**Background**
A brand that sells block-building kits online wants a small two-wheel coding robot for children aged eight and up. The child writes a program on a computer, loads it over a lead, unplugs the robot and watches it drive on a desk. Many returns of such kits come from one dead module, so the buyer wants to post a spare and let the family fit it.

**Goals**
- Drive straight, curve and spin on the spot at 0.15 to 0.25 m/s on a level desk or hard floor.
- Carry 50 g of added blocks and sensors at its front or rear.
- Connect at least six servos and six sensors, and read at least three separate hand inputs. Restart by hand.
- Let a family exchange the drive, power supply or controller without tools.
- Survive a child holding a wheel still or turning it by hand.

**Constraints**
- 30,000 robots a year.
- At most 130 mm long, 140 mm wide and 90 mm high as it stands, ready to drive.
- At most 300 g with cells.
- 4.5 V supply from AA cells (IEC LR6, up to 14.5 x 50.5 mm), changed without tools.
- Fits the kit's blocks: 6.4 mm square studs on a 10 mm grid.
- The kit's servos and sensors have three-pin plugs at 2.54 mm pitch. Its computer lead is mini USB B, with a plug moulding of 10.6 x 8.5 mm.
- A child's hand pushes with 50 N on the top, or along the axle on a wheel.
- Indoor use. The electric toy standard IEC 62115 applies, including blocked motors and short circuits.

---

**What the brief settles**

Three things shape this robot: the 10 mm block grid, the wish to post a single spare module, and a child's hands. Supply is no choice, since 4.5 V from AA cells means three in series. At 30,000 a year I mould every plastic piece, with about half a degree of draft on most walls.

One body with the gearboxes built in would be smaller, but a dead motor would then send the whole robot back. So I split it into a chassis with the controller, a battery box and two motor units, joined by the kit's own square studs. The motor units are identical but for the length of their leads: the output shaft leaves on both sides and the wheel goes on whichever end faces out. One spare with the longer lead fits left or right.

**Wheels and tail on the floor**

The chassis is one ABS moulding, 80 x 110 mm. Its front 70 mm is a low tray for the controller, and its rear 40 mm a base two sockets high for the battery box. I would like the cells low, between the motor units, but that gap is 40 mm and three cells abreast need 3 x 14.9 = 44.7 mm. They go on top at the rear, which also puts their weight behind the axle.

Two wheels need a third support. A swivelling castor kicks the robot sideways whenever it reverses, and under a level motor unit there are only 8 mm for it. I leave it out. The robot sits back by about 8 degrees and slides on the rear lower edges of its motor units. Even if the whole loaded weight dragged at a friction of 0.3, each wheel would need 3.1 N x 0.3 x 18 mm / 2 = 8 mN m.

For tipping, the nose is the worst place for added weight. Behind the axle I count the filled battery box (100 g at 37 mm), the motor units (60 g at 22 mm) and the chassis (57 g at about 8 mm). In front are the board and cover (38 g at 19 mm). That leaves about 4,700 g mm to hold the tail down. A 50 g block 60 mm in front of the axle takes 3,000 of it. The robot stays back, but may nod when it brakes.

**81 to 1 inside two grid pitches**

A motor unit is 20 x 20 x 80 mm, so that it fills two rows of the grid. The room inside is 17 mm wide and 17.2 mm high. The common 130-size motor, about 20 x 15 mm, does not go in; the 030 size, 15.5 mm flattened to 12, does. It lies lengthwise, so the drive must turn a right angle. A worm would put its wheel's axis about 7 mm above or below the seam, with only 8.6 mm to the roof. A crown gear keeps every axis in the seam, where each can be laid into an open half-seat.

A 9-tooth pinion drives a 27-tooth crown, and three more 9-to-27 stages follow: 3^4 = 81. The motor's 8,600 rpm becomes 106 rpm, and a wheel, 36.4 mm over its rubber ring, then runs at 106 / 60 x 3.14 x 36.4 = 202 mm/s. At its best point the motor gives 0.5 mN m, so the wheel gets 0.5 x 81 x 0.62 = 25 mN m, three times the need above.

All gear teeth are module 0.5. Pinion and compound gears are acetal, the crown is nylon, and crown and compound gears turn on 1.5 mm steel pins. The 3 mm steel output shaft runs in greased 3.12 mm seats in the housing walls.

**When a child holds the wheel**

A stalled motor could put 2.5 x 81 x 0.62 = 126 mN m on the last gear, and a hand on the wheel could do worse. The last gear therefore turns on a ratchet and drives it through twelve shallow face teeth, held in mesh by a steel coil spring. Moulded spring arms would have to flex at every slip in a space under 15 mm across; here no plastic bends. With 11 N at a radius of 3.9 mm, 30-degree flanks and a friction of 0.2, the flanks alone hold 11 x 3.9 x tan(41.3°) = 38 mN m. Friction at spring, sleeve and teeth should bring the slip to about 55 mN m. At a friction of 0.3 I estimate 90, so this needs testing. If the train itself jams, a resettable thermistor in the motor trips at 0.5 A, below the 0.8 A stall.

Fitting a wheel pushes the shaft inward with 50 N. From one end a 6 mm collar meets a buttressed rib. From the other a 4 mm shoulder meets the side wall, with about 4.4 mm² of contact: 50 / 4.4 = 11 MPa, well within the 40 MPa or so at which ABS yields.

The wheel is black ABS and runs on a rubber O-ring of 30 x 2.5 mm, stretched into the groove between two thin flanges and 0.2 mm proud of them. It has the kit's ribbed socket inside, and an ABS adapter joins it to the shaft's flat.

**Board, cover and keys**

The FR4 board carries the controller, two motor bridges, eight servo ports, eight sensor ports, four keys and a reset. It lies on posts in the tray under a clear polycarbonate cover, so that a child sees the board and plugs straight into it. Four latches moulded into the cover hold it.

A bare roof with so many windows would sag onto the keys under a hand. A wall round the keys and a pillar by the servo ports reach down to 0.1 mm above the board, and props in the tray stand below. The ABS key caps have flanges wider than their windows and stay captive.

**Cells, fuse and leads**

The battery box is an ABS case with a sliding lid and a fixed switch cover. Nickelled brass plates and steel springs join the cells. A small board carries a 1.75 A resettable fuse, the slide switch, a lamp and the power socket. The program leaves out chips, pin headers, fuse and lamp.

The power lead and both motor leads end in two-pole plugs. If the power lead went into a motor socket, a braked bridge would short the cells. The motor plugs therefore have their key 1.7 mm off the middle, and the cover's windows match. Inside a motor unit the lead turns round one baffle and is pinched in a 1.1 mm channel, so a tug should stop there and not at the motor's tags; a pull test must show it.

**Putting it together**

Motor and crown are laid into the lower housing together, then the other axes one by one, each rolling into mesh. The upper half closes over them with two screws. The board drops into the tray and the cover snaps on. The motor units press in from below and the battery box from above. Adapters, wheels with their rings on, cells, lid and leads follow. To exchange a module, the family unplugs its lead and pulls it off its studs; for the board they unplug all three leads and release the four latches.

**Against the brief**

- **Speed:** met by calculation at 4.5 V, with 0.20 m/s in a range of 0.15 to 0.25; to be tested on tired cells, and for a straight line. Under about 4.5 x 0.15 / 0.20 = 3.4 V it is too slow; the buyer must say how low the cells may run. Unequal wheel speeds give curves, and opposite speeds a spin.
- **Size:** met, at about 116 long, 124 wide and 78 mm high with leads, within 130 x 140 x 90.
- **Mass:** met by estimate, 266 g of 300 g.
- **Added 50 g:** holds by estimate on the nose; braking to be tested, and made gentler by the controller if it nods. At the rear it brings the load on the tail to (4,700 + 50 x 70) / 58 = 141 g of 316 g, and more with the tilt. Hard wheels would then grip hardly better than the tail drags, 175 x 0.3 = 53 g against 141 x 0.3 = 42 g, and might slip. So each wheel has its rubber ring; whether that grips enough is to be tested, and more grip makes a nod on braking likelier.
- **Ports and inputs:** met by layout for the six, six and three asked, with eight servo ports, eight sensor ports, four keys and a reset. Two starting motors draw 1.6 A of the fuse's 1.75 A, so servos must wait their turn.
- **Blocks and cells:** met by size: 6.4 mm sockets on the 10 mm grid, and bays at 14.9 mm pitch with 55.6 mm for cell and spring, against cells of 14.5 x 50.5 mm.
- **USB lead:** to be tested. In a recess 10.8 mm wide the plug's moulding would have no play at the foot. The recess is therefore 11.2 mm wide, which gives about 0.4 mm there and leaves a web of 1 mm beside the power plug's window.
- **50 N on a wheel:** the shaft's stops hold by calculation. At the wheel's rim the push bends the shaft with 50 x 18 / 2.0 = 450 MPa, under its yield point of 640. The push also tries to tip the motor unit off its studs; their grip is to be tested, and studs added if they let go.
- **50 N on top:** to be tested. The cover is propped; the lid is not, and the cells lie 2.6 mm below it. If it sags onto them, it needs ribs. Pressed at its edge over the axle, the cover puts up to 45 N on one wheel and 45 x 14.1 / 2.0 = 320 MPa in its shaft. Soft heading steel can bend at that, so the shaft is headed from boron steel 23B2, then hardened and tempered to a yield point of 640 MPa, as class 8.8 screws are. That costs a heat treatment.
- **Held or turned wheels:** to be tested, with the clutch's friction. A clutch that slips too late needs a weaker spring.
- **Exchange without tools:** to be tested. Pressing home a module's four studs takes an estimated 90 to 100 N, so a child may need help, and the cover's latches leave a fingernail only a 0.9 mm gap, to be widened if that is too little.
- **IEC 62115:** to be tested, for heat with the motors blocked and with the cells shorted. Nothing protects the contacts and wires ahead of the fuse; if they overheat, it must move to a cell contact.
- **30,000 a year:** moulded, stamped and headed parts suit it; cavities, cycle times and assembly time are still to be worked out.

Two weak spots remain open. Without encoders, a straight line depends on how well the two motors match; if it bends, the controller needs a speed trim, set anew after an exchange, or encoders. Without a castor, and with no more than rubber rings for tyres, the robot belongs on smooth, level ground, and its tail edges will wear; if a driving test wears them through, they need a skid.

design.py (build123d, millimetres) builds the pieces and their assembly, and ends with product, the parts list, where each made piece names the folder of its shop programs. Its other words: bodies: what moves as one, the first standing still; joins: how the copies of a body hold; joints: a tree, each at 0 in the pose drawn; couples: gears, screws, belts and cables; rolls: how it runs on the floor; cables: drawn only; order: each copy with the way it comes from, and how far; show: about six seconds of the product at work; along: threaded on before the wire is fixed; yearly: how many are made in a year; spec: the ratings, loads, sizes and flows of such a product; drives: what moves each axis. Part 1 of 2:

FILE: design.py
"""Block-built two-wheel coding car: a chassis that carries the controller, with a battery box and two motor units on it by square studs."""
from functools import cache
from math import acos, asin, atan2, cos, degrees, hypot, pi, radians, sin, tan

from build123d import *


DRAFT = 0.5
SLOPE = tan(radians(DRAFT))
EDGE_R, INSIDE_R, CORNER_R, LEAD_IN = 0.5, 0.4, 0.8, 0.3  # CORNER_R: where walls meet inside, half their thickness
SHUT_OFF = 3  # the lean of faces at which one half of a mould shuts on the other
UP = (Align.CENTER, Align.CENTER, Align.MIN)
SIDES = (1, -1)

# Block system: a 6.4 square stud between an outer wall and ribs, on a 10 mm grid
GRID = 10
GRIP = 6.4
CELL = 8.6
BLOCK_WALL = (GRID - GRIP) / 2
RIB_W, RIB_R = 1.6, 0.75
RIB_PITCH = 2.9
WINDOW = 8.4
PIP_R = 0.7
STUD = GRIP + 0.08  # twice the 0.04 that blocks are held to; ribs and walls give, so a wheel goes on its one stud with about 50 N
STUD_DRAFT = 1.5  # studs that go in four at a time grip only near their root, so that a child can press them home
STUD_CORE = 4

# Tapping screws 2.2 x 9.5
SCREW_D, SCREW_L, SCREW_HEAD_D, SCREW_HEAD_H = 2.2, 9.5, 4.2, 1.8
PILOT_D, CLEAR_D, COUNTERBORE_D = 1.8, 2.4, 4.8
PILOT_BOSS_D, HEAD_BOSS_D = 4.6, 6.8

# Chassis: one moulding, with the controller's tray in front and the battery box's base, two sockets high, behind. Origin at the middle of its lower front edge
COLUMNS, TRAY_ROWS, BASE_ROWS = 8, 7, 4
TRAY_X, TRAY_L, BASE_L = COLUMNS * GRID / 2, TRAY_ROWS * GRID, BASE_ROWS * GRID
CHASSIS_L, BASE_Y = TRAY_L + BASE_L, TRAY_L + BASE_L / 2
BASE_H, BASE_WEB = 2 * GRID, 1.2
DECK_Z, DECK_T = GRID, 1.6
RIM_Z, WALL = 15.6, 1.5
RIM_CORNER_R = 1.8
RECESS_X = 25.2
DIVIDER_XS, DIVIDER_T, DIVIDER_END, DIVIDER_R = (-17.2, -6.8, 6.8, 17.2), 1.3, 8.5, 0.8
SIDE_GAP = (15.7, 45.5)
RIM_END = 60.4
LATCH_YS, LATCH_W = (5.4, 54.4), 6.8
CATCH_BACK_X, CATCH_X, CATCH_LIP_X = 36.4, 37.8, 38.4
SILL_Z, CATCH_Z, LATCH_PLAY = 11.7, 13.9, 0.25
LATCH_SLIT, LATCH_ROOT_Z = 0.4, 22  # each latch is an arm between two slits, so wide at its root
BOARD_X, BOARD_Y0, BOARD_Y1, BOARD_Z, BOARD_T = 35, 1.7, 60.2, 13.9, 1.6
BOARD_TOP = BOARD_Z + BOARD_T
BOARD_HOLE_D = 3.2
BOARD_HOLES = [(-30, 5.5), (30, 5.5), (-31, 56.7), (31, 56.7)]
COVER_L, COVER_Z, WING_END, THIN_WALL = 61.8, 25.6, 64.5, 1.2
CEILING_Z = COVER_Z - WALL
TAB_Z, TAB_W, HOOK_X, HOOK_W, HOOK_SLOT_X, HOOK_SLOT_W = 12.6, 6, 37.95, 5.2, (36.9, 38.75), 6.6
FRONT_RIBS, FRONT_RIB_END, SIDE_RIB_Y = 5, 3.5, 23
USB_Y, USB_RECESS_W, USB_RECESS_X, USB_SILL_Z = 39.9, 11.2, 34.8, 12.4
USB_W, USB_H, USB_L = 7.7, 4, 9  # mini USB B
PIN_PITCH, PIN_SQUARE, PIN_HOLE_D = 2.54, 0.64, 1.0  # 2.54 mm headers
FRONT_STRIP, REAR_STRIP = ((-1.5, 7.4), 19, 1), ((-8.3, 55.7), 14, 1)  # middle, pins along x, pins along y
SERVO_BANKS = [((27.6, 28), 3, 4), ((27.6, 15.5), 3, 4)]
SENSOR_BANKS = [((-28.3, 47.7), 4, 3), ((19.1, 53.5), 4, 3)]
PROGRAM_BANK = ((-29.5, 15.3), 2, 3)
BANK_PLAY, STRIP_PLAY = (1.8, 1.2), (0.4, 2.2)  # windows beyond the plugs; banks: across and along, strip: along and across
SERVO_PLAY, FRONT_PLAY = (1, 1), (0.4, 0.7)  # closer at the servo ports and the front slot, so that a web stays between their corners
KEYS_AT, KEY_PITCH, KEY_W, KEY_PLAY = (-14, 34.4), 6.7, 5, 0.6
RESET_AT, RESET_D, RESET_WINDOW_D = (-8.5, 46), 5, 6.4
KEY_TOP_Z, KEY_FLANGE_Z, KEY_FLANGE_T, KEY_FLANGE_W, RESET_FLANGE_D = 26, 22.6, 1, 6.3, 7.6  # flanges 0.5 under the ceiling, so that no key is held down
WELL_W, WELL_R, RESET_WELL_D, WELL_DOOR, PILLAR_AT, PILLAR_W = 14.8, 2, 9.4, 6.5, (18.5, 14.5), 3.6  # insides of the wall round the keys, and a pillar
TACT_W, TACT_BODY_H, TACT_H, TACT_STEM_D, TACT_SPAN, TACT_LEGS, TACT_TRAVEL = 4.5, 3, 9.5, 2.5, 6.8, 3, 0.25
PLUG_W, PLUG_T, PLUG_L, PLUG_PITCH = 7, 5, 16.5, 2.5
PLUG_KEY, PLUG_CAVITY_L, SOCKET_BASE, SOCKET_PIN_L = (2, 1.1, 9.2), 5, 3, 4  # key: wide, high, long
MOTOR_KEY_X = 1.7  # a motor plug's key stands off its middle, so that the power lead goes into no motor socket
LEAD_SOCKETS = [(32.3, 49.4, 0), (-31, 24.7, 90), (-31, 35.7, 90)]  # power, left motor, right motor: x, y, turn

# Battery box: origin at the middle of its underside
BOX_X, BOX_Y, BOX_H = 40, 24.8, 20
BOX_ON_BASE = (-1.5, -3.2)
BOX_SEAM_Z, BOX_GAP, BOX_R = 14.8, 0.3, 0.8
BOX_WALL, SKIRT_T, LIP_Z = 2.2, 1.1, 18.4
ROOM_X, ROOM_Y = BOX_X - BOX_WALL, BOX_Y - BOX_WALL
LID_X, LID_GAP = 20.8, 0.25
PARTITION_X = (19.4, 20.8)
BOX_STUDS, BOX_STUD_H = [(-35, 5), (35, 5), (-15, -15), (15, -15)], 3.6  # on the base's grid
CELL_D, CELL_L, CELL_PITCH, CELL_Z = 14.3, 50.3, 14.9, 8.7  # IEC LR6 (AA)
BAY_X0 = -ROOM_X + (LIP_Z - WALL) * SLOPE  # the end wall's foot
CONTACT_T, CONTACT_W, CONTACT_H, DIMPLE_D, DIMPLE_H = 0.3, 9.2, 13, 2.6, 0.8
TAG_W, TAG_H, TAG_HOLE_D = 3.2, 3, 1.4
BARB, BARB_Z, CONTACT_POST, CONTACT_POST_H = 0.2, (1.5, 4), 1.1, 7
SPRING_D, SPRING_WIRE, SPRING_FREE = 5.4, 0.5, 8.5
SPRING_L = PARTITION_X[0] - BAY_X0 - 2 * CONTACT_T - DIMPLE_H - CELL_L
PEG_YS, PEG_W, PEG_Z = (-12, 12), 6, (16.5, 17.7)
TONGUE_W, TONGUE_L, TONGUE_Z, TONGUE_BARB = 10, 9.5, (16.7, 17.7), 0.7  # its tip ends clear of the slide switch
CATCH_BEAD_X = LID_X + TONGUE_L - 1.9
LUG_Y, LUG_W, LUG_L, LUG_Z = 19.5, 3, 2.2, (17.1, 18.35)
GRIP_X, GRIP_L, GRIP_W = 18.2, 6.4, 10
CHANNEL_W, CHANNEL_T, CHANNEL_H, GUARD_L, GUARD_H = 1.4, 1, 2, 2.6, 9.5  # the minus wire's channel, and its upright end
CHANNEL_Y = -ROOM_Y + (LIP_Z - WALL) * SLOPE + CHANNEL_W / 2
BEAD_XS, BEAD_D, BEAD_GRIP = (-25, -5, 15), 1, 0.3
BOX_SCREWS = [(25.3, -7.8), (32, 17)]
SWITCH_BOARD_X, SWITCH_BOARD_Y, SWITCH_BOARD_Z, SWITCH_BOARD_T = (22, 37.3), 22, 8.8, 1.2
SWITCH_BOARD_TOP = SWITCH_BOARD_Z + SWITCH_BOARD_T
SWITCH_AT, SWITCH_L, SWITCH_W, SWITCH_H = (34.2, -10.4), 12.7, 6.4, 8
KNOB_W, KNOB_H, SWITCH_TRAVEL, SWITCH_PIN_PITCH, SWITCH_HOLE_D = 4.2, 4, 4, 4.7, 1.5
LAMP_AT, LAMP_WINDOW = (31.9, 4.2), (2.4, 5.6)
PORT_Y, PORT_Z, PORT_X = -13.1, 4.2, 30.5  # the socket's axis and its back
PORT_W, PORT_TOP_Z, NOTCH_W, NOTCH_TOP_Z = PLUG_W + 0.7, 7.1, 4.4, 8.2  # the port, and the notch for the plug's key
PORT_LEG_X, PORT_FOOT_X, PORT_FOOT_W = 28, (27.3, 31), 4.2
WIRE_PADS = [(25, 11), (PORT_LEG_X, -20)]  # plus, minus

# Motor unit: origin in the middle, on the output axis
UNIT_X, UNIT_Y0, UNIT_Y1, UNIT_Z = 10, -20, 60, 10
UNIT_ROOF, SEAM_BREAK = 1.4, 0.2
GROOVE_Y, GROOVE_Z = 57.5, 1.55
UNIT_ROOM_X, UNIT_ROOM_Y1, UNIT_ROOM_Z = UNIT_X - WALL, GROOVE_Y - THIN_WALL, UNIT_Z - UNIT_ROOF
UNIT_STUDS, UNIT_STUD_H = [(5, 55), (-5, 25), (-5, 15), (-5, -15)], 4.4
UNIT_SCREWS, UNIT_SCREW_Z, SPIGOT_H = [(0, -13), (-5.7, 31.9)], -4.5, 3
RIB_T, PIN_RIB_W, END_PLAY = 1, 3, 0.1  # at the seam
WIRE_D, LEAD_WAY, LEAD_GRIP, BAFFLE_YS = 1.3, 1.4, 1.1, (52.1, 54.7)  # strain relief: its two channels, and where its baffles end
LEAD_X = LEAD_WAY / 2 - UNIT_ROOM_X
GRIP_LEAD_X = LEAD_X + LEAD_WAY / 2 + RIB_T + LEAD_GRIP / 2
MOTOR_X, MOTOR_Y, MOTOR_D, MOTOR_FLATS, MOTOR_L = 2.2, 35.9, 15.5, 12, 18.6  # size 030 can
MOTOR_BOSS_D, MOTOR_BOSS_H, MOTOR_SHAFT_D, MOTOR_SHAFT_L, MOTOR_TAG_Z, MOTOR_TAG_L = 5, 1.2, 1.5, 4.4, 5, 1.5
MOTOR_RPM = 8600
CRADLE_YS = (40, 50)
MODULE, PRESSURE_ANGLE, SHIFT, BACKLASH = 0.5, 20, 0.35, 0.05
PINION_TEETH, WHEEL_TEETH = 9, 27  # a crown stage and three spur stages
PINION_TIP_R, WHEEL_TIP_R, TIP_CLEAR, ROOT_FLARE = 2.9, 7.15, 0.15, 0.08  # long teeth: the contact ratio is 1.34, and 1.15 with all play taken up
CENTRES = MODULE * (PINION_TEETH + WHEEL_TEETH) / 2
PINION_ROOT_R, WHEEL_ROOT_R = CENTRES - WHEEL_TIP_R - TIP_CLEAR, CENTRES - PINION_TIP_R - TIP_CLEAR
STAGE_RATIO = WHEEL_TEETH / PINION_TEETH
ROLL_IN = 4.5  # so high above its seat a wheel's teeth meet the pinion's
MOTOR_PINION_L, MOTOR_PINION_GRIP, MOTOR_PINION_PRESS = 3.9, 3, 0.02
HUB_D, HUB_H, FACE_W, STAGE_STEP, COMPOUND_L = 3.4, 0.4, 1.8, 2.5, 6.1  # neighbouring wheels pass 0.7 apart
WEB_R, WEB_RECESS = (2.3, 5), 0.5
CROWN_R, CROWN_DISC, CROWN_HUB_H, CROWN_COLLAR_H = 7.5, 1, 0.8, 1
CROWN_DEPTH = PINION_TIP_R - PINION_ROOT_R
CROWN_TOOTH = ((6.5, 0.98, 0.43), (6.95, 1.38, 0.33), (7.4, 1.55, 0.24))  # radius, thickness at root and tip
PIN_D, PIN_L, PIN_BORE_D, PIN_SEAT_D, PIN_X = 1.5, 16, 1.6, 1.52, 8.9
TRAIN_X = 7.8  # where the first two gears end; the train steps toward -x
CROWN_X = MOTOR_X - PINION_TIP_R - TIP_CLEAR - CROWN_DISC - CROWN_HUB_H
CROWN_L = TRAIN_X - CROWN_X
GEAR_SEATS = [(TRAIN_X, 3 * CENTRES, CROWN_L), (TRAIN_X, 2 * CENTRES, COMPOUND_L), (TRAIN_X - STAGE_STEP, CENTRES, COMPOUND_L)]
SHAFT_D, SHAFT_L, SHAFT_END, FLAT, FLAT_L, SEAT_D = 3, 36, 0.3, 2.5, 7.6, 3.12  # 3 mm D-shaft

# Overload clutch, from the shaft's collar toward -x: ratchet, gear, spring, washer and E-clip
COLLAR_X, COLLAR_D, COLLAR_T, KNURL_D, KNURL_L, BARREL_D = 2.6, 6, 0.8, 4.2, 3.6, 4
RATCHET_X, BARREL_X = COLLAR_X - COLLAR_T, END_PLAY - UNIT_ROOM_X
RATCHET_R, RATCHET_DISC, RATCHET_L, RATCHET_PRESS, SLEEVE_D, SLEEVE_PLAY = 4.7, 1.2, 3.8, 0.04, 6, 0.15
DOGS, DOG_R, DOG_H, DOG_LIFT, FLANK = 12, 3.9, 0.5, 0.45, 30  # face teeth: their flanks slope so at that radius
CLUTCH_X, CLUTCH_L, CUP_R = 2.2, 3.3, 4.9
CUP_DEPTH = CLUTCH_X - RATCHET_X + RATCHET_DISC + 2 * DOG_H - DOG_LIFT
CLUTCH_SPRING_D, CLUTCH_SPRING_WIRE, CLUTCH_SPRING_COILS, CLUTCH_SPRING_L, CLUTCH_SPRING_FREE = 7.8, 0.7, 3, 5.1, 9.6
WASHER_D, WASHER_BORE_D, WASHER_T = 9, 4.3, 0.8  # ISO 7089 M4
CLIP_D, CLIP_GROOVE_D, CLIP_T, CLIP_GAP, CLIP_GROOVE_W = 7, 3.2, 0.6, 2.7, 0.65  # DIN 6799 3.2
WASHER_X = CLUTCH_X - CLUTCH_L - CLUTCH_SPRING_L
CLIP_X = WASHER_X - WASHER_T
CLIP_GROOVE_X = (CLIP_X - CLIP_T, CLIP_X - CLIP_T + CLIP_GROOVE_W)

# Wheel: origin in the middle of its open side, the axis points outward
ADAPTER_X, ADAPTER_D, ADAPTER_COLLAR_D, WHEEL_X, ADAPTER_STUD_H = 10.6, 7.5, 10, 20, 6  # from the unit's middle
RIM_R, MOUTH_R, HOLLOW_R, FLANGE_R, SHOULDER_R, FACE_R, DOME_R, PIT_R = 16.6, 15.1, 14.3, 18, 16.9, 13.6, 8.3, 1.5
FLANGE_Z, FLANGE_T, FACE_Z, DOME_Z, PIT_DEPTH = 1.9, 1.4, 10.3, 12.1, 0.7
FLANGE_GAP, GROOVE_R, TREAD_R = 2.5, 15.8, 0.6
RING_R, RING_D = 18.2, 2.44  # the wheel runs on a 30 x 2.5 O-ring; stretched on, it is a little thinner, and stands 0.2 proud of the flanges
HUB_W = CELL + 2 * THIN_WALL
CRUSH_R, CRUSH_L, CRUSH = 0.3, 1.8, 0.09

# The car: origin in the middle of the axle. It sits back on the rear edges of its motor units.
AXLE_Y, UNIT_OFFSET = 50, 30
TAIL = (UNIT_Y1 - UNIT_Z * SLOPE - EDGE_R, UNIT_Z - EDGE_R)
PITCH = degrees(asin((RING_R - EDGE_R) / hypot(*TAIL)) - atan2(TAIL[1], TAIL[0]))
CAR = Location((0, 0, RING_R), (-PITCH, 0, 0))
CHASSIS = CAR * Location((0, -AXLE_Y, UNIT_Z))
BOX = CHASSIS * Pos(0, BASE_Y, BASE_H) * Pos(*BOX_ON_BASE)
UNITS = [CAR * Location((side * UNIT_OFFSET, 0, 0)) for side in SIDES]  # left, right


def rect(x0, x1, y0, y1, z, way=1, r=0):
    """A rectangle at height z that faces up (way 1) or down (-1)."""
    with BuildSketch(Plane(((x0 + x1) / 2, (y0 + y1) / 2, z), x_dir=(1, 0, 0), z_dir=(0, 0, way))) as sketch:
        if r:
            RectangleRounded(abs(x1 - x0), abs(y1 - y0), r)
        else:
            Rectangle(abs(x1 - x0), abs(y1 - y0))
    return sketch.sketch


def pad(x, y, wide, long, z, way=1, r=0):
    return rect(x - wide / 2, x + wide / 2, y - long / 2, y + long / 2, z, way, r)


def disc(x, y, d, z, way=1):
    with BuildSketch(Plane((x, y, z), x_dir=(1, 0, 0), z_dir=(0, 0, way))) as sketch:
        Circle(d / 2)
    return sketch.sketch


def section(plane, points):
    """A polygon that faces the way its plane does."""
    turn = sum(x0 * y1 - x1 * y0 for (x0, y0), (x1, y1) in zip(points, [*points[1:], points[0]]))
    with BuildSketch(plane) as sketch:
        with BuildLine():
            Polyline(*(points if turn > 0 else points[::-1]), close=True)
        make_face()
    return sketch.sketch


def across_y(y):
    """The plane at y, drawn in x and z; it faces the front."""
    return Plane.XZ.offset(-y)


def mouth(part, end):
    """The edge of the hole in a piece's lowest (0) or highest (-1) face."""
    return part.faces().filter_by(Plane.XY).sort_by(Axis.Z)[end].inner_wires()[0].edges()


def polar(r, angle):
    return r * cos(radians(angle)), r * sin(radians(angle))


def pins_of(bank):
    (x, y), columns, rows = bank
    return [(x + (i - (columns - 1) / 2) * PIN_PITCH, y + (j - (rows - 1) / 2) * PIN_PITCH) for i in range(columns) for j in range(rows)]


# ---- Block system

def gripping_ribs(walls, out):
    """Two ribs on each side of a cell that is a dividing wall; walls: whether its -x, +x, -y, +y side is an outer wall."""
    return [Rot(Z=turn) * Pos(out, s * RIB_PITCH / 2) for turn, wall in zip((180, 0, 270, 90), walls) if not wall for s in SIDES]


@cache
def rib(depth):
    """A gripping rib; at the socket's mouth its round nose lies at the origin, and its wall toward +x."""
    with BuildPart() as part:
        extrude(rect(0, BLOCK_WALL, -RIB_W / 2, RIB_W / 2, 0), depth)
        draft(part.faces().filter_by(Axis.Z, reverse=True), Plane.XY, -DRAFT)
        fillet(part.edges().filter_by(lambda e: e.length > depth / 2 and e.center().X < 0), RIB_R)
    return part.part


@cache
def socket_cell(walls, depth):
    """The room of one socket."""
    x0, x1, y0, y1 = (GRIP / 2 if wall else CELL / 2 for wall in walls)
    with BuildPart() as cell:
        extrude(rect(-x0, x1, -y0, y1, 0), depth, taper=DRAFT)
        with Locations(*gripping_ribs(walls, GRIP / 2)):
            add(rib(depth), mode=Mode.SUBTRACT)
    return cell.part


@cache
def pip():
    with BuildPart() as part:
        extrude(disc(0, 0, 2 * PIP_R, 0.1), 2 * BLOCK_WALL)
        chamfer(part.edges().group_by(Axis.Z)[0], LEAD_IN)
    return part.part


@cache
def socket_window(walls):
    """The opening of one socket in an outer wall, with its pips; z points into the block."""
    x0, x1 = (GRIP / 2 - 0.1 if wall else WINDOW / 2 for wall in walls[:2])
    y0, y1 = (GRIP / 2 if wall else WINDOW / 2 for wall in walls[2:])
    with BuildPart() as window:
        extrude(rect(-x0, x1, -y0, y1, 0), BLOCK_WALL + 0.15)
        with Locations(*gripping_ribs(walls, GRIP / 2 + PIP_R)):
            add(pip(), mode=Mode.SUBTRACT)
    return window.part


def socket_cells(rows, y0, depth, shut=True):
    """A field of sockets that open downward; shut: whether an outer wall ends it at the rear."""
    return [Pos((i - (COLUMNS - 1) / 2) * GRID, y0 + (j + 0.5) * GRID) * socket_cell((i == 0, i == COLUMNS - 1, j == 0, shut and j == rows - 1), depth)
            for i in range(COLUMNS) for j in range(rows)]


def socket_windows(middle, inward, count, used, levels=1, shut=(True, True)):
    """Windows in one wall of count cells, whose lower edge has that middle; used: the cells that have one; shut: whether an outer wall ends the row, at its start and its end."""
    wall = Plane(middle, x_dir=Vector(0, 0, 1).cross(Vector(inward)), z_dir=inward).location
    return [wall * Pos((i - (count - 1) / 2) * GRID, (j + 0.5) * GRID) * socket_window((shut[0] and i == 0, shut[1] and i == count - 1, j == 0, j == levels - 1))
            for i in used for j in range(levels)]


def stud_core(height):
    with BuildPart() as core:
        extrude(pad(0, 0, STUD_CORE, STUD_CORE, height, -1, 1), height, taper=DRAFT)
        fillet(core.edges().group_by(Axis.Z)[0], CORNER_R)
    return core.part


@cache
def stud(height, lean):
    with BuildPart() as part:
        extrude(pad(0, 0, STUD, STUD, 0), height, taper=lean)
        chamfer(part.edges().group_by(Axis.Z)[-1], LEAD_IN)
        add(stud_core(height), mode=Mode.SUBTRACT)
    return part.part


def pilot_boss(height):
    """A boss for a tapping screw that hangs from a roof at that height; its free end lies on z = 0."""
    outer, inner, floor = PILOT_BOSS_D / 2, PILOT_D / 2, height - 0.3
    profile = [(inner + LEAD_IN / 2, 0), (outer - LEAD_IN, 0), (outer, LEAD_IN), (outer + height * SLOPE, height), (0, height), (0, floor), (inner - floor * SLOPE, floor), (inner, LEAD_IN / 2)]
    with BuildPart() as boss:
        revolve(section(Plane.XZ, profile), Axis.Z)
    return boss.part


# ---- Chassis and controller

def chassis_cells():
    """The sockets underneath, and those on top of the base."""
    base = socket_cells(BASE_ROWS, -BASE_L / 2, (BASE_H - BASE_WEB) / 2)
    lower = socket_cells(TRAY_ROWS, 0, DECK_Z - DECK_T, shut=False) + [Pos(0, BASE_Y) * cell for cell in base]
    return lower, [Location((0, BASE_Y, BASE_H), (180, 0, 0)) * cell for cell in base]


def chassis_windows():
    """Front, left, right and rear."""
    left, right = (socket_windows((side * TRAY_X, BASE_Y, 0), (-side, 0, 0), BASE_ROWS, range(BASE_ROWS), 2) for side in SIDES)
    return [socket_windows((0, 0, 0), (0, 1, 0), COLUMNS, range(COLUMNS)),
            socket_windows((TRAY_X, TRAY_L / 2, 0), (-1, 0, 0), TRAY_ROWS, range(TRAY_ROWS - 1), shut=(False, True)) + left,
            socket_windows((-TRAY_X, TRAY_L / 2, 0), (1, 0, 0), TRAY_ROWS, range(1, TRAY_ROWS), shut=(True, False)) + right,
            socket_windows((0, CHASSIS_L, 0), (0, -1, 0), COLUMNS, range(1, COLUMNS - 1), 2)]


@cache
def divider():
    with BuildPart() as wall:
        extrude(rect(-DIVIDER_T / 2, DIVIDER_T / 2, WALL - 0.2, DIVIDER_END, DECK_Z), BOARD_Z - DECK_Z, taper=DRAFT)
        fillet(wall.edges().group_by(Axis.Z)[-1].sort_by(Axis.Y)[0], DIVIDER_R)
    return wall.part


def chassis_body():
    """The chassis with its rim, posts and windows, before the sockets are sunk into it."""
    rim, out = RIM_Z - DECK_Z, TRAY_X + 5
    with BuildPart() as chassis:
        extrude(rect(-TRAY_X, TRAY_X, 0, CHASSIS_L, 0, r=EDGE_R), BASE_H)
        extrude(rect(-out, out, -5, TRAY_L + (BASE_H - DECK_Z) * SLOPE, BASE_H, -1), BASE_H - DECK_Z, taper=DRAFT, mode=Mode.SUBTRACT)
        front = chassis.faces().filter_by(lambda f: abs(f.center().Y - TRAY_L) < 0.1)[0]
        fillet(front.edges().filter_by(lambda e: abs(e.center().X) > 1), EDGE_R)
        fillet(chassis.edges().group_by(Axis.Z)[0] + chassis.edges().group_by(Axis.Z)[-1], 0.3)
        # The tray's rim stands only at the front corners and round the rear latches
        extrude(rect(-TRAY_X, TRAY_X, 0, RIM_END + 1, DECK_Z, r=EDGE_R), rim)
        rooms = [(-CATCH_BACK_X, CATCH_BACK_X, WALL, RIM_END + 2), (-RECESS_X, RECESS_X, -5, 5), (-out, out, *SIDE_GAP), (-out, out, RIM_END, RIM_END + 2),
                 (WALL - TRAY_X, TRAY_X - WALL, LATCH_YS[0] + LATCH_W / 2 + THIN_WALL, LATCH_YS[1] - LATCH_W / 2 - THIN_WALL)]
        for room in rooms:
            extrude(rect(*room, RIM_Z, -1), rim, taper=DRAFT, mode=Mode.SUBTRACT)
        top = chassis.edges().filter_by_position(Axis.Z, RIM_Z - 0.01, RIM_Z + 0.01)
        ends = top.filter_by(lambda e: abs(abs(e.center().X) - RECESS_X) < 0.01 or min(abs(e.center().Y - y) for y in SIDE_GAP) < 0.01)
        fillet(ends, RIM_CORNER_R)
        # Notches for the cover's latches, each with a ramp and a lip
        catch = [(out, SILL_Z), (CATCH_X, SILL_Z), (CATCH_X, CATCH_Z), (CATCH_LIP_X, CATCH_Z), (CATCH_LIP_X, CATCH_Z + 0.5), (CATCH_X - 0.2, RIM_Z), (out, RIM_Z)]
        for side in SIDES:
            for y in LATCH_YS:
                extrude(section(across_y(y), [(side * x, z) for x, z in catch]), LATCH_W / 2, both=True, mode=Mode.SUBTRACT)
        # Walls of the five bays, which carry the board's front edge; they step down under its pins
        with Locations(*[(x, 0) for x in DIVIDER_XS]):
            add(divider())
        for x in (side * (RECESS_X + 0.9) for side in SIDES):
            extrude(rect(x - DIVIDER_T / 2, x + DIVIDER_T / 2, WALL - 0.2, DIVIDER_END, DECK_Z), BOARD_Z - DECK_Z, taper=DRAFT)
        extrude(pad(0, FRONT_STRIP[0][1] + 0.5, 2 * RECESS_X - 1, 3.4, BOARD_Z, -1), 2, mode=Mode.SUBTRACT)
        for x, y in BOARD_HOLES:  # posts with spigots
            extrude(disc(x, y, PILOT_BOSS_D, DECK_Z), BOARD_Z - DECK_Z, taper=DRAFT)
            extrude(disc(x, y, BOARD_HOLE_D - (0.25 if y < TRAY_L / 2 else 0.5), BOARD_Z), 0.8)  # the front pair locates
            extrude(disc(x, y, 1.1, BOARD_Z + 0.8, -1), 4, taper=DRAFT, mode=Mode.SUBTRACT)
        for x, y in ((KEYS_AT[0], KEYS_AT[1]), (RESET_AT[0], RESET_AT[1] + 2), (32.5, USB_Y), (-31, 30.2), PILLAR_AT):  # props under keys, sockets and the cover's pillar
            extrude(pad(x, y, 4, THIN_WALL, DECK_Z), BOARD_Z - DECK_Z, taper=DRAFT)
        add([window for wall in chassis_windows() for window in wall], mode=Mode.SUBTRACT)
    return chassis.part


@cache
def make_chassis():
    with BuildPart() as chassis:
        add(chassis_body())
        add([cell for face in chassis_cells() for cell in face], mode=Mode.SUBTRACT)
    return chassis.part


def key_places():
    """The four keys stand on a square turned 45 degrees; their switches are turned in steps, so that the legs pass."""
    return [Location(KEYS_AT, 45 + 90 * k) * Pos(KEY_PITCH / 2, KEY_PITCH / 2) for k in range(4)] + [Location(RESET_AT, 0)]


def cover_room():
    with BuildPart() as room:
        extrude(rect(WALL - TRAY_X, TRAY_X - WALL, WALL, COVER_L - THIN_WALL, DECK_Z), CEILING_Z - DECK_Z, taper=DRAFT)
        fillet(room.edges().filter_by(lambda e: e.center().Z > RIM_Z), CORNER_R)
    return room.part


def cover_steps():
    """What the cover's lower edge leaves free for the tray's rim; the latch arms stay between their slits, and taper toward their hooks."""
    out, lean = TRAY_X + 5, tan(radians(SHUT_OFF))
    half, slit = TAB_W / 2 - (TAB_Z - DECK_Z) * lean, LATCH_SLIT + 2 * (LATCH_ROOT_Z - DECK_Z) * lean
    front, rear = LATCH_YS
    with BuildPart() as steps:
        for y0, y1 in ((-5, front - half), (front + half, SIDE_GAP[0] + 0.4)):
            extrude(rect(-out, out, y0, y1, DECK_Z), RIM_Z - DECK_Z, taper=SHUT_OFF)
        for side in SIDES:
            x = side * (TRAY_X - WALL - 0.9)
            for y0, y1 in ((SIDE_GAP[1] - 0.75, rear - half), (rear + half, RIM_END + 0.45)):
                extrude(rect(side * (TRAY_X - WALL - 0.5), side * out, y0, y1, DECK_Z), RIM_Z - DECK_Z, taper=SHUT_OFF)
            for y in LATCH_YS:
                extrude(rect(x, side * out, y - half - 1, y + half + 1, DECK_Z), TAB_Z - DECK_Z)
                for s in SIDES:
                    extrude(rect(x, side * out, y + s * half, y + s * (half + slit), DECK_Z), LATCH_ROOT_Z - DECK_Z, taper=SHUT_OFF)
        fillet(steps.edges().group_by(Axis.Z)[-1].filter_by(Axis.X), 0.18)
    return steps.part


def cover_shafts():
    """The slots above the four hooks, and the recess for a mini USB plug's moulding (10.6 x 8.5)."""
    (x0, x1), deep = HOOK_SLOT_X, COVER_Z - CATCH_Z + LATCH_PLAY
    lean = deep * tan(radians(SHUT_OFF))
    with BuildPart() as shafts:
        for side in SIDES:
            for y in LATCH_YS:
                loft([rect(side * (x0 + k * lean), side * (x1 - k * deep * SLOPE), y - HOOK_SLOT_W / 2 + k * lean, y + HOOK_SLOT_W / 2 - k * lean, COVER_Z - k * deep, -1) for k in (0, 1)])
        extrude(rect(USB_RECESS_X, TRAY_X + 5, USB_Y - USB_RECESS_W / 2, USB_Y + USB_RECESS_W / 2, COVER_Z, -1), COVER_Z - USB_SILL_Z, taper=DRAFT)
    return shafts.part


def key_well():
    """A wall round keys and reset that stands on the board and takes a hand's push on the roof past the switches."""
    hang, keys = CEILING_Z - RIM_Z, Location(KEYS_AT, 45)
    with BuildPart() as well:
        for more, z, way, mode in ((THIN_WALL, CEILING_Z, -1, Mode.ADD), (hang * SLOPE, RIM_Z, 1, Mode.SUBTRACT)):
            extrude(keys * pad(0, 0, WELL_W + 2 * more, WELL_W + 2 * more, z, way, WELL_R + more), hang, taper=DRAFT, mode=mode)
            extrude(disc(*RESET_AT, RESET_WELL_D + 2 * more, z, way), hang, taper=DRAFT, mode=mode)
            extrude(keys * rect(0, WELL_W / 2 + WELL_R, WELL_W / 2 - WELL_DOOR - more, WELL_W / 2 + more, z, way), hang, taper=DRAFT, mode=mode)  # the passage between the two
    return well.part


@cache
def make_controller_cover():
    height, hang = COVER_Z - DECK_Z, CEILING_Z - RIM_Z
    usb0, usb1 = USB_Y - USB_RECESS_W / 2, USB_Y + USB_RECESS_W / 2
    with BuildPart() as cover:
        with BuildSketch(Plane.XY.offset(DECK_Z)) as outline:  # the wing on the left passes beside the battery box
            with BuildLine():
                Polyline((-TRAY_X, 0), (TRAY_X, 0), (TRAY_X, WING_END), (TRAY_X - 1.35, WING_END), (TRAY_X - 1.35, COVER_L), (-TRAY_X, COVER_L), close=True)
            make_face()
            fillet(outline.vertices().group_by(Axis.Y)[0], 0.8)
        extrude(amount=height, taper=DRAFT)
        fillet(cover.edges().group_by(Axis.Z)[-1], 0.3)
        add(cover_room(), mode=Mode.SUBTRACT)
        # Ribs hold the board down at its front and rear edge; one at each side keeps it centred
        for i in range(FRONT_RIBS):
            x = (i - (FRONT_RIBS - 1) / 2) * GRID
            extrude(rect(x - 0.6, x + 0.6, 0.8, FRONT_RIB_END, CEILING_Z, -1, EDGE_R), hang, taper=DRAFT)
        for x in (-20, 0, 20):
            extrude(rect(x - 0.6, x + 0.6, BOARD_Y1 - 1.2, COVER_L - 0.6, CEILING_Z, -1), hang, taper=DRAFT)
        for side in SIDES:
            extrude(rect(side * (BOARD_X + 0.2), side * (TRAY_X - 1), SIDE_RIB_Y - 0.7, SIDE_RIB_Y + 0.7, CEILING_Z, -1), CEILING_Z - DECK_Z, taper=DRAFT)
        add(key_well())
        for wide, long in ((PILLAR_W, THIN_WALL), (THIN_WALL, PILLAR_W)):  # it props the roof between the front slot and the servo ports
            extrude(pad(*PILLAR_AT, wide, long, CEILING_Z, -1), hang, taper=DRAFT)
        # Cheeks, sill and back of the USB recess
        back = USB_RECESS_X - THIN_WALL
        extrude(rect(BOARD_X + 0.2, TRAY_X - 1, usb0 - 1.1, usb1 + 1.1, CEILING_Z, -1), CEILING_Z - DECK_Z, taper=DRAFT)
        for y0, y1 in ((usb0 - 1.1, usb0 + 0.3), (usb1 - 0.3, usb1 + 1.1)):
            extrude(rect(back, BOARD_X + 1, y0, y1, CEILING_Z, -1), hang, taper=DRAFT)
        extrude(rect(back, BOARD_X + 1, usb0, usb1, CEILING_Z, -1), CEILING_Z - BOARD_TOP - USB_H - 0.2, taper=DRAFT)
        add(cover_steps(), mode=Mode.SUBTRACT)
        hook = [(TRAY_X - 1, TAB_Z), (TRAY_X - WALL - 0.1, TAB_Z), (HOOK_X, CATCH_Z - 0.6), (HOOK_X, CATCH_Z - LATCH_PLAY), (TRAY_X - 1, CATCH_Z - LATCH_PLAY)]
        for side in SIDES:
            for y in LATCH_YS:
                extrude(section(across_y(y), [(side * x, z) for x, z in hook]), HOOK_W / 2, both=True)
        add(cover_shafts(), mode=Mode.SUBTRACT)
        with BuildSketch(Plane.XY.offset(CEILING_Z)):  # ports and key windows
            for banks, (along, across) in (([FRONT_STRIP], FRONT_PLAY), ([REAR_STRIP], STRIP_PLAY), (SERVO_BANKS, SERVO_PLAY), ([*SENSOR_BANKS, PROGRAM_BANK], BANK_PLAY[::-1])):
                for at, columns, rows in banks:
                    more = (along, across) if columns > rows else (across, along)
                    with Locations(at):
                        RectangleRounded(columns * PIN_PITCH + more[0], rows * PIN_PITCH + more[1], INSIDE_R)
            for (x, y, turn), key_x in zip(LEAD_SOCKETS, (0, MOTOR_KEY_X, MOTOR_KEY_X)):
                with Locations(Location((x, y), turn)):
                    Rectangle(PLUG_W + 0.8, PLUG_T + 0.8)
                    with Locations((key_x, PLUG_T / 2)):
                        Rectangle(PLUG_KEY[0] + 0.8, 2 * PLUG_KEY[1] + 0.8)
            with Locations(*key_places()[:4]):
                RectangleRounded(KEY_W + KEY_PLAY, KEY_W + KEY_PLAY, EDGE_R)
            with Locations(RESET_AT):
                Circle(RESET_WINDOW_D / 2)
        extrude(amount=WALL, mode=Mode.SUBTRACT)
    return cover.part


def lead_pins(x, y, turn):
    return [(x + s * polar(PLUG_PITCH / 2, turn)[0], y + s * polar(PLUG_PITCH / 2, turn)[1]) for s in (-1, 1)]


@cache
def make_main_board():
    banks = [FRONT_STRIP, REAR_STRIP, *SERVO_BANKS, *SENSOR_BANKS, PROGRAM_BANK]
    with BuildPart() as board:
        with BuildSketch():
            with Locations((0, (BOARD_Y0 + BOARD_Y1) / 2)):
                RectangleRounded(2 * BOARD_X, BOARD_Y1 - BOARD_Y0, 1)
            with Locations(*BOARD_HOLES):
                Circle(BOARD_HOLE_D / 2, mode=Mode.SUBTRACT)
            with Locations(*[pin for bank in banks for pin in pins_of(bank)], *[pin for socket in LEAD_SOCKETS for pin in lead_pins(*socket)]):
                Circle(PIN_HOLE_D / 2, mode=Mode.SUBTRACT)
        extrude(amount=BOARD_T)
    return board.part


@cache
def make_key_cap():
    with BuildPart() as cap:
        extrude(pad(0, 0, KEY_W, KEY_W, 0, r=0.8), KEY_TOP_Z - KEY_FLANGE_Z)
        fillet(cap.edges().group_by(Axis.Z)[-1], EDGE_R)
        extrude(pad(0, 0, KEY_FLANGE_W, KEY_FLANGE_W, 0, r=EDGE_R), KEY_FLANGE_T)
        extrude(disc(0, 0, TACT_STEM_D + 0.2, 0), BOARD_TOP + TACT_H - KEY_FLANGE_Z, mode=Mode.SUBTRACT)
        chamfer(mouth(cap, 0), LEAD_IN)
    return cap.part


@cache
def make_reset_plunger():
    with BuildPart() as cap:
        extrude(disc(0, 0, RESET_FLANGE_D, 0), KEY_FLANGE_T)
        extrude(disc(0, 0, RESET_D, 0), KEY_TOP_Z - KEY_FLANGE_Z, taper=DRAFT)
        fillet(cap.edges().group_by(Axis.Z)[-1], 0.7)
        extrude(disc(0, 0, TACT_STEM_D + 0.2, 0), BOARD_TOP + TACT_H - KEY_FLANGE_Z, mode=Mode.SUBTRACT)
        chamfer(mouth(cap, 0), LEAD_IN)
    return cap.part


@cache
def make_key_switch():
    with BuildPart() as body:
        Box(TACT_W, TACT_W, TACT_BODY_H, align=UP)
        with GridLocations(0, TACT_LEGS, 1, 2):
            Box(TACT_SPAN, 0.6, 0.3, align=UP)
        extrude(disc(0, 0, TACT_STEM_D + 0.1, TACT_BODY_H, -1), 2 + TACT_TRAVEL, mode=Mode.SUBTRACT)
    return body.part


@cache
def make_key_switch_stem():
    with BuildPart() as stem:
        extrude(disc(0, 0, TACT_STEM_D, TACT_H, -1), TACT_H - TACT_BODY_H + 2)
        chamfer(stem.edges().group_by(Axis.Z)[-1], 0.2)
    return stem.part


@cache
def make_usb_socket():
    """Mini USB B; its mouth lies on x = 0 and faces +x."""
    shell = [(-3.4, 0), (3.4, 0), (3.4, 1.4), (USB_W / 2, 2), (USB_W / 2, USB_H), (-USB_W / 2, USB_H), (-USB_W / 2, 2), (-3.4, 1.4)]
    mouth = [(-3, 0.4), (3, 0.4), (3, 1.6), (3.45, 2.2), (3.45, 3.6), (-3.45, 3.6), (-3.45, 2.2), (-3, 1.6)]
    with BuildPart() as socket:
        extrude(section(Plane.YZ, shell), USB_L, dir=(-1, 0, 0))
        extrude(section(Plane.YZ, mouth), 6, dir=(-1, 0, 0), mode=Mode.SUBTRACT)
        extrude(rect(-6, -0.8, -2.6, 2.6, 1.7), 1.3)  # tongue
    return socket.part


def keyed_plug(key_x):
    """Its mating face lies on z = 0, its key faces +y."""
    wide, high, long = PLUG_KEY
    with BuildPart() as plug:
        extrude(pad(0, 0, PLUG_W, PLUG_T, 0, r=0.6), PLUG_L)
        fillet(plug.edges().group_by(Axis.Z)[-1], 0.3)
        extrude(pad(key_x, PLUG_T / 2, wide, 2 * high, 0, r=0.4), long)
        for x, _ in lead_pins(0, 0, 0):
            extrude(pad(x, 0, 2, 3, PLUG_L, -1), PLUG_CAVITY_L, mode=Mode.SUBTRACT)
            extrude(pad(x, 0, PIN_SQUARE - 0.05, PIN_SQUARE - 0.05, 0), SOCKET_PIN_L + 0.5, mode=Mode.SUBTRACT)  # the crimp contact grips the pin here
    return plug.part


def keyed_socket(key_x):
    """Upright two-pole header with a slotted wall for the plug's key."""
    with BuildPart() as socket:
        extrude(rect(-2.7, 2.7, -PLUG_T / 2, PLUG_T / 2 + 1.1, 0), SOCKET_BASE)
        extrude(rect(-2.7, 2.7, PLUG_T / 2, PLUG_T / 2 + 1.1, SOCKET_BASE), 4.5)
        extrude(pad(key_x, PLUG_T / 2, PLUG_KEY[0] + 0.2, PLUG_T, SOCKET_BASE), 4.5, mode=Mode.SUBTRACT)
        for x, _ in lead_pins(0, 0, 0):
            extrude(pad(x, 0, PIN_SQUARE, PIN_SQUARE, -3), 3 + SOCKET_BASE + SOCKET_PIN_L)
    return socket.part


@cache
def make_lead_plug():
    return keyed_plug(0)


@cache
def make_lead_socket():
    return keyed_socket(0)


@cache
def make_motor_plug():
    return keyed_plug(MOTOR_KEY_X)


@cache
def make_motor_socket():
    return keyed_socket(MOTOR_KEY_X)


# ---- Battery box

def contact_seats():
    """Where each plate stands, as (x of its wall, the way it faces, y of its middle, its width): two bridges, then the plus and the minus end."""
    bridge = CONTACT_W + CELL_PITCH
    return [(BAY_X0, 1, CELL_PITCH / 2, bridge), (PARTITION_X[0], -1, -CELL_PITCH / 2, bridge), (PARTITION_X[0], -1, CELL_PITCH, CONTACT_W), (BAY_X0, 1, -CELL_PITCH, CONTACT_W)]


def case_room():
    with BuildPart() as room:
        extrude(pad(0, 0, 2 * ROOM_X, 2 * ROOM_Y, LIP_Z, -1), LIP_Z - WALL, taper=DRAFT)
        floor = room.edges().group_by(Axis.Z)[0].sort_by(Axis.X)  # the contact plates stand at the foot of the first wall
        fillet(floor[1:] + room.edges().group_by(Axis.Z)[1].filter_by(lambda e: e.center().X > 0), INSIDE_R)
    return room.part


@cache
def make_battery_case():
    lip_x, lip_y = BOX_X - SKIRT_T - 0.15, BOX_Y - SKIRT_T - 0.15
    with BuildPart() as case:
        extrude(pad(0, 0, 2 * BOX_X, 2 * BOX_Y, BOX_SEAM_Z, -1, BOX_R), BOX_SEAM_Z, taper=DRAFT)
        fillet(case.edges().group_by(Axis.Z)[0], EDGE_R)
        extrude(pad(0, 0, 2 * lip_x, 2 * lip_y, BOX_SEAM_Z, r=EDGE_R), LIP_Z - BOX_SEAM_Z, taper=DRAFT)
        add(case_room(), mode=Mode.SUBTRACT)
        for y in PEG_YS:  # the lid's end hangs on two pegs
            extrude(rect(-BOX_X + 0.1, -lip_x + 0.3, y - PEG_W / 2, y + PEG_W / 2, PEG_Z[0]), PEG_Z[1] - PEG_Z[0])
        # Cell bays: the partition leaves a slit for the minus wire, low ribs part the cells, hooked posts hold the plates
        extrude(rect(PARTITION_X[0], PARTITION_X[1], -ROOM_Y + 1.9, ROOM_Y + 0.5, WALL), BOX_SEAM_Z - WALL - 0.3, taper=DRAFT)
        for side in SIDES:
            extrude(rect(BAY_X0 + 8, PARTITION_X[0] - 8, side * CELL_PITCH / 2 - 0.55, side * CELL_PITCH / 2 + 0.55, WALL), 3.5, taper=DRAFT)
        slot, post = CONTACT_T, CONTACT_POST
        hook = [(-0.5, 0.1), (slot, 0.1), (slot, -0.7), (slot + post, -0.7), (slot + post, 0.1 + post), (-0.5, 0.1 + post)]
        for wall, way, middle, width in contact_seats():
            for side in SIDES:
                y = middle + side * width / 2
                extrude(section(Plane.XY.offset(WALL), [(wall + way * u, y + side * v) for u, v in hook]), CONTACT_POST_H, taper=DRAFT)
        # The minus wire is pressed past beads into a channel down the corner and along the floor, where no cell reaches it
        y = CHANNEL_Y + CHANNEL_W / 2
        extrude(rect(BAY_X0 - 0.5, PARTITION_X[0] + 0.5, y, y + CHANNEL_T, WALL), CHANNEL_H)
        extrude(rect(BAY_X0 - 0.5, BAY_X0 + GUARD_L, y - 0.05, y + CHANNEL_T + 0.1, WALL), GUARD_H, taper=DRAFT)
        for x, high in ((BAY_X0 + GUARD_L - 0.6, GUARD_H), *((x, CHANNEL_H) for x in BEAD_XS)):
            extrude(disc(x, y + BEAD_D / 2 - BEAD_GRIP, BEAD_D, WALL), high, taper=DRAFT)
        for side in SIDES:  # stops behind the socket take the plug's push off its legs
            extrude(pad(PORT_X - 1.6, PORT_Y + side * (PLUG_W / 2 + 0.25), 2.8, THIN_WALL, WALL), 4.5, taper=DRAFT)
        for x, y in BOX_SCREWS:
            extrude(disc(x, y, HEAD_BOSS_D + 0.2, WALL), SWITCH_BOARD_Z - WALL, taper=DRAFT)
            extrude(disc(x, y, COUNTERBORE_D + 0.1, 0), SWITCH_BOARD_Z - 2, taper=DRAFT, mode=Mode.SUBTRACT)
            extrude(disc(x, y, CLEAR_D, 0), SWITCH_BOARD_Z, mode=Mode.SUBTRACT)
        for wide, top in ((PORT_W, PORT_TOP_Z), (NOTCH_W, NOTCH_TOP_Z)):
            extrude(rect(ROOM_X - 0.4, BOX_X, PORT_Y - wide / 2, PORT_Y + wide / 2, WALL), top - WALL, mode=Mode.SUBTRACT)
        with Locations(*[Location((x - BOX_ON_BASE[0], y - BOX_ON_BASE[1], 0), (180, 0, 0)) for x, y in BOX_STUDS]):
            add(stud(BOX_STUD_H, STUD_DRAFT))
    return case.part


def top_room():
    z = BOX_SEAM_Z + BOX_GAP
    with BuildPart() as room:
        extrude(pad(0, 0, 2 * (BOX_X - SKIRT_T), 2 * (BOX_Y - SKIRT_T), z, r=EDGE_R), BOX_H - WALL - z, taper=DRAFT)
        fillet(room.edges().group_by(Axis.Z)[-1], INSIDE_R)
    return room.part


@cache
def box_top():
    """The shell that lid and switch cover are cut from."""
    z = BOX_SEAM_Z + BOX_GAP
    with BuildPart() as top:
        extrude(pad(0, 0, 2 * BOX_X, 2 * BOX_Y, z, r=BOX_R), BOX_H - z, taper=DRAFT)
        fillet(top.edges().group_by(Axis.Z)[-1], EDGE_R)
        add(top_room(), mode=Mode.SUBTRACT)
    return top.part


def beyond_split(way):
    """All that lies beyond the lid's end (way 1), or beyond the switch cover's (-1)."""
    with BuildPart() as room:
        extrude(rect(LID_X - way * LID_GAP / 2, way * (BOX_X + 5), -BOX_Y - 5, BOX_Y + 5, BOX_H, -1), BOX_H - BOX_SEAM_Z, taper=DRAFT)
    return room.part

@cache
def make_battery_lid():
    low, high = TONGUE_Z
    end, tip = LID_X - LID_GAP / 2, LID_X + TONGUE_L
    barb = [(tip, high - 0.2), (CATCH_BEAD_X + 0.9, high + TONGUE_BARB), (CATCH_BEAD_X + 0.2, high + TONGUE_BARB), (CATCH_BEAD_X + 0.05, high)]
    tongue = [(end - 1.6, BOX_H - 1), (end - 1.6, low), (tip, low), *barb, (end + 0.1, high), (end + 0.1, BOX_H - 1)]
    lug = [tongue[0], (end - 1.6, LUG_Z[0]), (end + LUG_L, LUG_Z[0]), (end + LUG_L, LUG_Z[1] - 0.5), (end + LUG_L - 0.5, LUG_Z[1]), (end + 0.1, LUG_Z[1]), tongue[-1]]
    with BuildPart() as lid:
        add(box_top())
        add(beyond_split(1), mode=Mode.SUBTRACT)
        # The tongue snaps behind the switch cover's bead; about 10 N on the grip bends the lid down and frees it. Two lugs hold the lid down against the cells
        extrude(section(across_y(0), tongue), TONGUE_W / 2, both=True)
        for side in SIDES:
            extrude(section(across_y(side * LUG_Y), lug), LUG_W / 2, both=True)
        for y in PEG_YS:
            extrude(pad(-BOX_X, y, 2 * SKIRT_T + 0.4, PEG_W + 0.4, PEG_Z[0] - 0.1), PEG_Z[1] - PEG_Z[0] + 0.3, mode=Mode.SUBTRACT)
        # Thumb grip: three grooves in a triangle that points the way the lid slides
        half = lambda u: GRIP_W / 2 * (1 - u / GRIP_L)
        for u0, u1 in ((0, 1.2), (2.3, 3.5), (4.6, GRIP_L - 0.2)):
            groove = [(GRIP_X - u0, -half(u0)), (GRIP_X - u0, half(u0)), (GRIP_X - u1, half(u1)), (GRIP_X - u1, -half(u1))]
            extrude(section(Plane.XY.offset(BOX_H), groove), 0.4, dir=(0, 0, -1), mode=Mode.SUBTRACT)
    return lid.part


@cache
def make_switch_cover():
    ceiling = BOX_H - WALL
    with BuildPart() as cover:
        add(box_top())
        add(beyond_split(-1), mode=Mode.SUBTRACT)
        bead = [(CATCH_BEAD_X + 0.15, ceiling), (CATCH_BEAD_X, TONGUE_Z[1] + 0.05), (CATCH_BEAD_X - 0.7, TONGUE_Z[1] + 0.05), (CATCH_BEAD_X - 2, ceiling)]
        extrude(section(across_y(0), bead), TONGUE_W / 2 + 1.5, both=True)
        with Locations(*[(x, y, SWITCH_BOARD_TOP) for x, y in BOX_SCREWS]):
            add(pilot_boss(ceiling - SWITCH_BOARD_TOP))
        extrude(pad(*SWITCH_AT, KNOB_W + 0.7, KNOB_W + SWITCH_TRAVEL + 1, ceiling, r=0.4), WALL, mode=Mode.SUBTRACT)
        extrude(pad(*LAMP_AT, *LAMP_WINDOW, ceiling, r=0.3), WALL, mode=Mode.SUBTRACT)
    return cover.part


def switch_pins():
    return [(SWITCH_AT[0], SWITCH_AT[1] + k * SWITCH_PIN_PITCH) for k in (-1, 0, 1)]


@cache
def make_switch_board():
    with BuildPart() as board:
        with BuildSketch():
            with Locations((sum(SWITCH_BOARD_X) / 2, 0)):
                RectangleRounded(SWITCH_BOARD_X[1] - SWITCH_BOARD_X[0], 2 * SWITCH_BOARD_Y, 1)
            for places, d in ((BOX_SCREWS, CLEAR_D), (switch_pins(), SWITCH_HOLE_D), (WIRE_PADS + lead_pins(PORT_LEG_X, PORT_Y, 90), PIN_HOLE_D)):
                with Locations(*places):
                    Circle(d / 2, mode=Mode.SUBTRACT)
        extrude(amount=SWITCH_BOARD_T)
    return board.part


@cache
def make_power_switch():
    with BuildPart() as body:
        Box(SWITCH_W, SWITCH_L, SWITCH_H, align=UP)
        extrude(pad(0, 0, KNOB_W + 0.2, KNOB_W + SWITCH_TRAVEL, SWITCH_H, -1), 2, mode=Mode.SUBTRACT)
        for x, y in switch_pins():
            extrude(pad(0, y - SWITCH_AT[1], 0.4, 1.1, 0, -1), SWITCH_BOARD_T + 0.8)
    return body.part


@cache
def make_power_knob():
    with BuildPart() as knob:
        extrude(pad(0, -SWITCH_TRAVEL / 2, KNOB_W, KNOB_W, SWITCH_H - 1.95, r=0.7), KNOB_H + 1.95)
        fillet(knob.edges().group_by(Axis.Z)[-1], 0.6)
    return knob.part


@cache
def make_power_socket():
    """Angled two-pole header that hangs under the switch board; its back lies on z = 0, the board toward +y.
    Only its foot meets the board, so that its body passes 1.3 below the switch's solder joints."""
    board, leg = SWITCH_BOARD_Z - PORT_Z, PORT_LEG_X - PORT_X
    with BuildPart() as socket:
        extrude(pad(0, 0, PLUG_W + 1.8, PLUG_T, 0), SOCKET_BASE)
        extrude(rect(-PORT_FOOT_W / 2, PORT_FOOT_W / 2, -PLUG_T / 2, board, PORT_FOOT_X[0] - PORT_X), PORT_FOOT_X[1] - PORT_FOOT_X[0])
        for side in SIDES:
            extrude(rect(side * PLUG_W / 2, side * (PLUG_W / 2 + 0.9), -PLUG_T / 2, PLUG_T / 2, SOCKET_BASE), 3.5)
        for x, _ in lead_pins(0, 0, 0):
            extrude(pad(x, 0, PIN_SQUARE, PIN_SQUARE, leg), SOCKET_BASE + SOCKET_PIN_L - leg)
            extrude(rect(x - PIN_SQUARE / 2, x + PIN_SQUARE / 2, -PIN_SQUARE / 2, board + SWITCH_BOARD_T + 1, leg - PIN_SQUARE / 2), PIN_SQUARE)
    return socket.part


def contact_outline(width, tag):
    """The right half of a plate, from the foot up: a lead-in, a barb, and for an end contact the solder tag."""
    half = width / 2
    edge = [(half - 0.5, 0), (half, 0.5), (half, BARB_Z[0]), (half + BARB, BARB_Z[1]), (half, BARB_Z[1] + 0.2), (half, CONTACT_H - 0.5), (half - 0.5, CONTACT_H)]
    return edge + ([(TAG_W / 2, CONTACT_H), (TAG_W / 2, CONTACT_H + TAG_H - 0.5), (TAG_W / 2 - 0.5, CONTACT_H + TAG_H)] if tag else [])


def contact(dimples, tag):
    """A plate with a dimple for each cell: it meets a plus pole, or centres a spring."""
    edge = contact_outline(CONTACT_W + dimples[-1] - dimples[0], tag)
    with BuildPart() as plate:
        extrude(section(Plane.XY, edge + [(-x, y) for x, y in reversed(edge)]), CONTACT_T)
        for z, mode in ((CONTACT_T, Mode.ADD), (0, Mode.SUBTRACT)):
            with Locations(*[(x, CELL_Z - WALL, z) for x in dimples]):
                Cone(DIMPLE_D / 2 + DIMPLE_H, DIMPLE_D / 2, DIMPLE_H, align=UP, mode=mode)
        if tag:
            extrude(disc(0, CONTACT_H + TAG_H / 2, TAG_HOLE_D, 0), CONTACT_T, mode=Mode.SUBTRACT)
    return plate.part


@cache
def make_bridge_contact():
    return contact((-CELL_PITCH / 2, CELL_PITCH / 2), False)


@cache
def make_end_contact():
    return contact((0,), True)


@cache
def make_contact_spring():
    with BuildPart() as spring:
        Cylinder(SPRING_D / 2, SPRING_L, align=UP)
        Cylinder(SPRING_D / 2 - SPRING_WIRE, SPRING_L, align=UP, mode=Mode.SUBTRACT)
    return spring.part


@cache
def make_cell():
    with BuildPart() as cell:
        Cylinder(CELL_D / 2, CELL_L - 1.2, align=UP)
        chamfer(cell.edges().filter_by(GeomType.CIRCLE), 0.4)
        Cylinder(2.55, CELL_L, align=UP)
    return cell.part


@cache
def make_screw():
    with BuildPart() as screw:
        Cylinder(SCREW_HEAD_D / 2, SCREW_HEAD_H, align=UP)
        fillet(screw.edges().group_by(Axis.Z)[-1], 0.7)
        extrude(disc(0, 0, SCREW_D, 0, -1), SCREW_L)
        chamfer(screw.edges().group_by(Axis.Z)[0], 0.8)
        for wide, long in ((2.2, 0.5), (0.5, 2.2)):  # cross recess
            extrude(pad(0, 0, wide, long, SCREW_HEAD_H, -1), 1.1, mode=Mode.SUBTRACT)
    return screw.part


# ---- Motor unit

def along_x(x, y, way=-1):
    return Plane((x, y, 0), x_dir=(0, 1, 0), z_dir=(way, 0, 0))


def unit_room(way):
    with BuildPart() as room:
        extrude(rect(-UNIT_ROOM_X, UNIT_ROOM_X, UNIT_Y0 + WALL, UNIT_ROOM_Y1, 0, way, 0.7), UNIT_ROOM_Z, taper=DRAFT)
        fillet(room.edges().group_by(Axis.Z)[::way][-1], INSIDE_R)
        extrude(rect(-UNIT_ROOM_X, UNIT_ROOM_X, GROOVE_Y, UNIT_Y1 - THIN_WALL, 0, way), UNIT_ROOM_Z, taper=DRAFT)
    return room.part


def seam_rib(way, x0, x1, y0, y1, lead=None):
    """A rib that has these bounds at the seam; lead: the side, as (x, y), whose edge there has a lead-in."""
    more = UNIT_ROOM_Z * SLOPE
    with BuildPart() as rib:
        extrude(rect(x0 - more, x1 + more, y0 - more, y1 + more, way * UNIT_ROOM_Z, -way), UNIT_ROOM_Z, taper=DRAFT)
        if lead:
            u, v = lead
            edge = Plane(((x0 + x1 + u * (x1 - x0)) / 2, (y0 + y1 + v * (y1 - y0)) / 2, 0), x_dir=(u, v, 0), z_dir=(-v, u, 0))
            extrude(section(edge, [(-LEAD_IN, 0), (LEAD_IN, -2 * LEAD_IN), (LEAD_IN, 2 * LEAD_IN)]), 2 * UNIT_X, both=True, mode=Mode.SUBTRACT)
    return rib.part
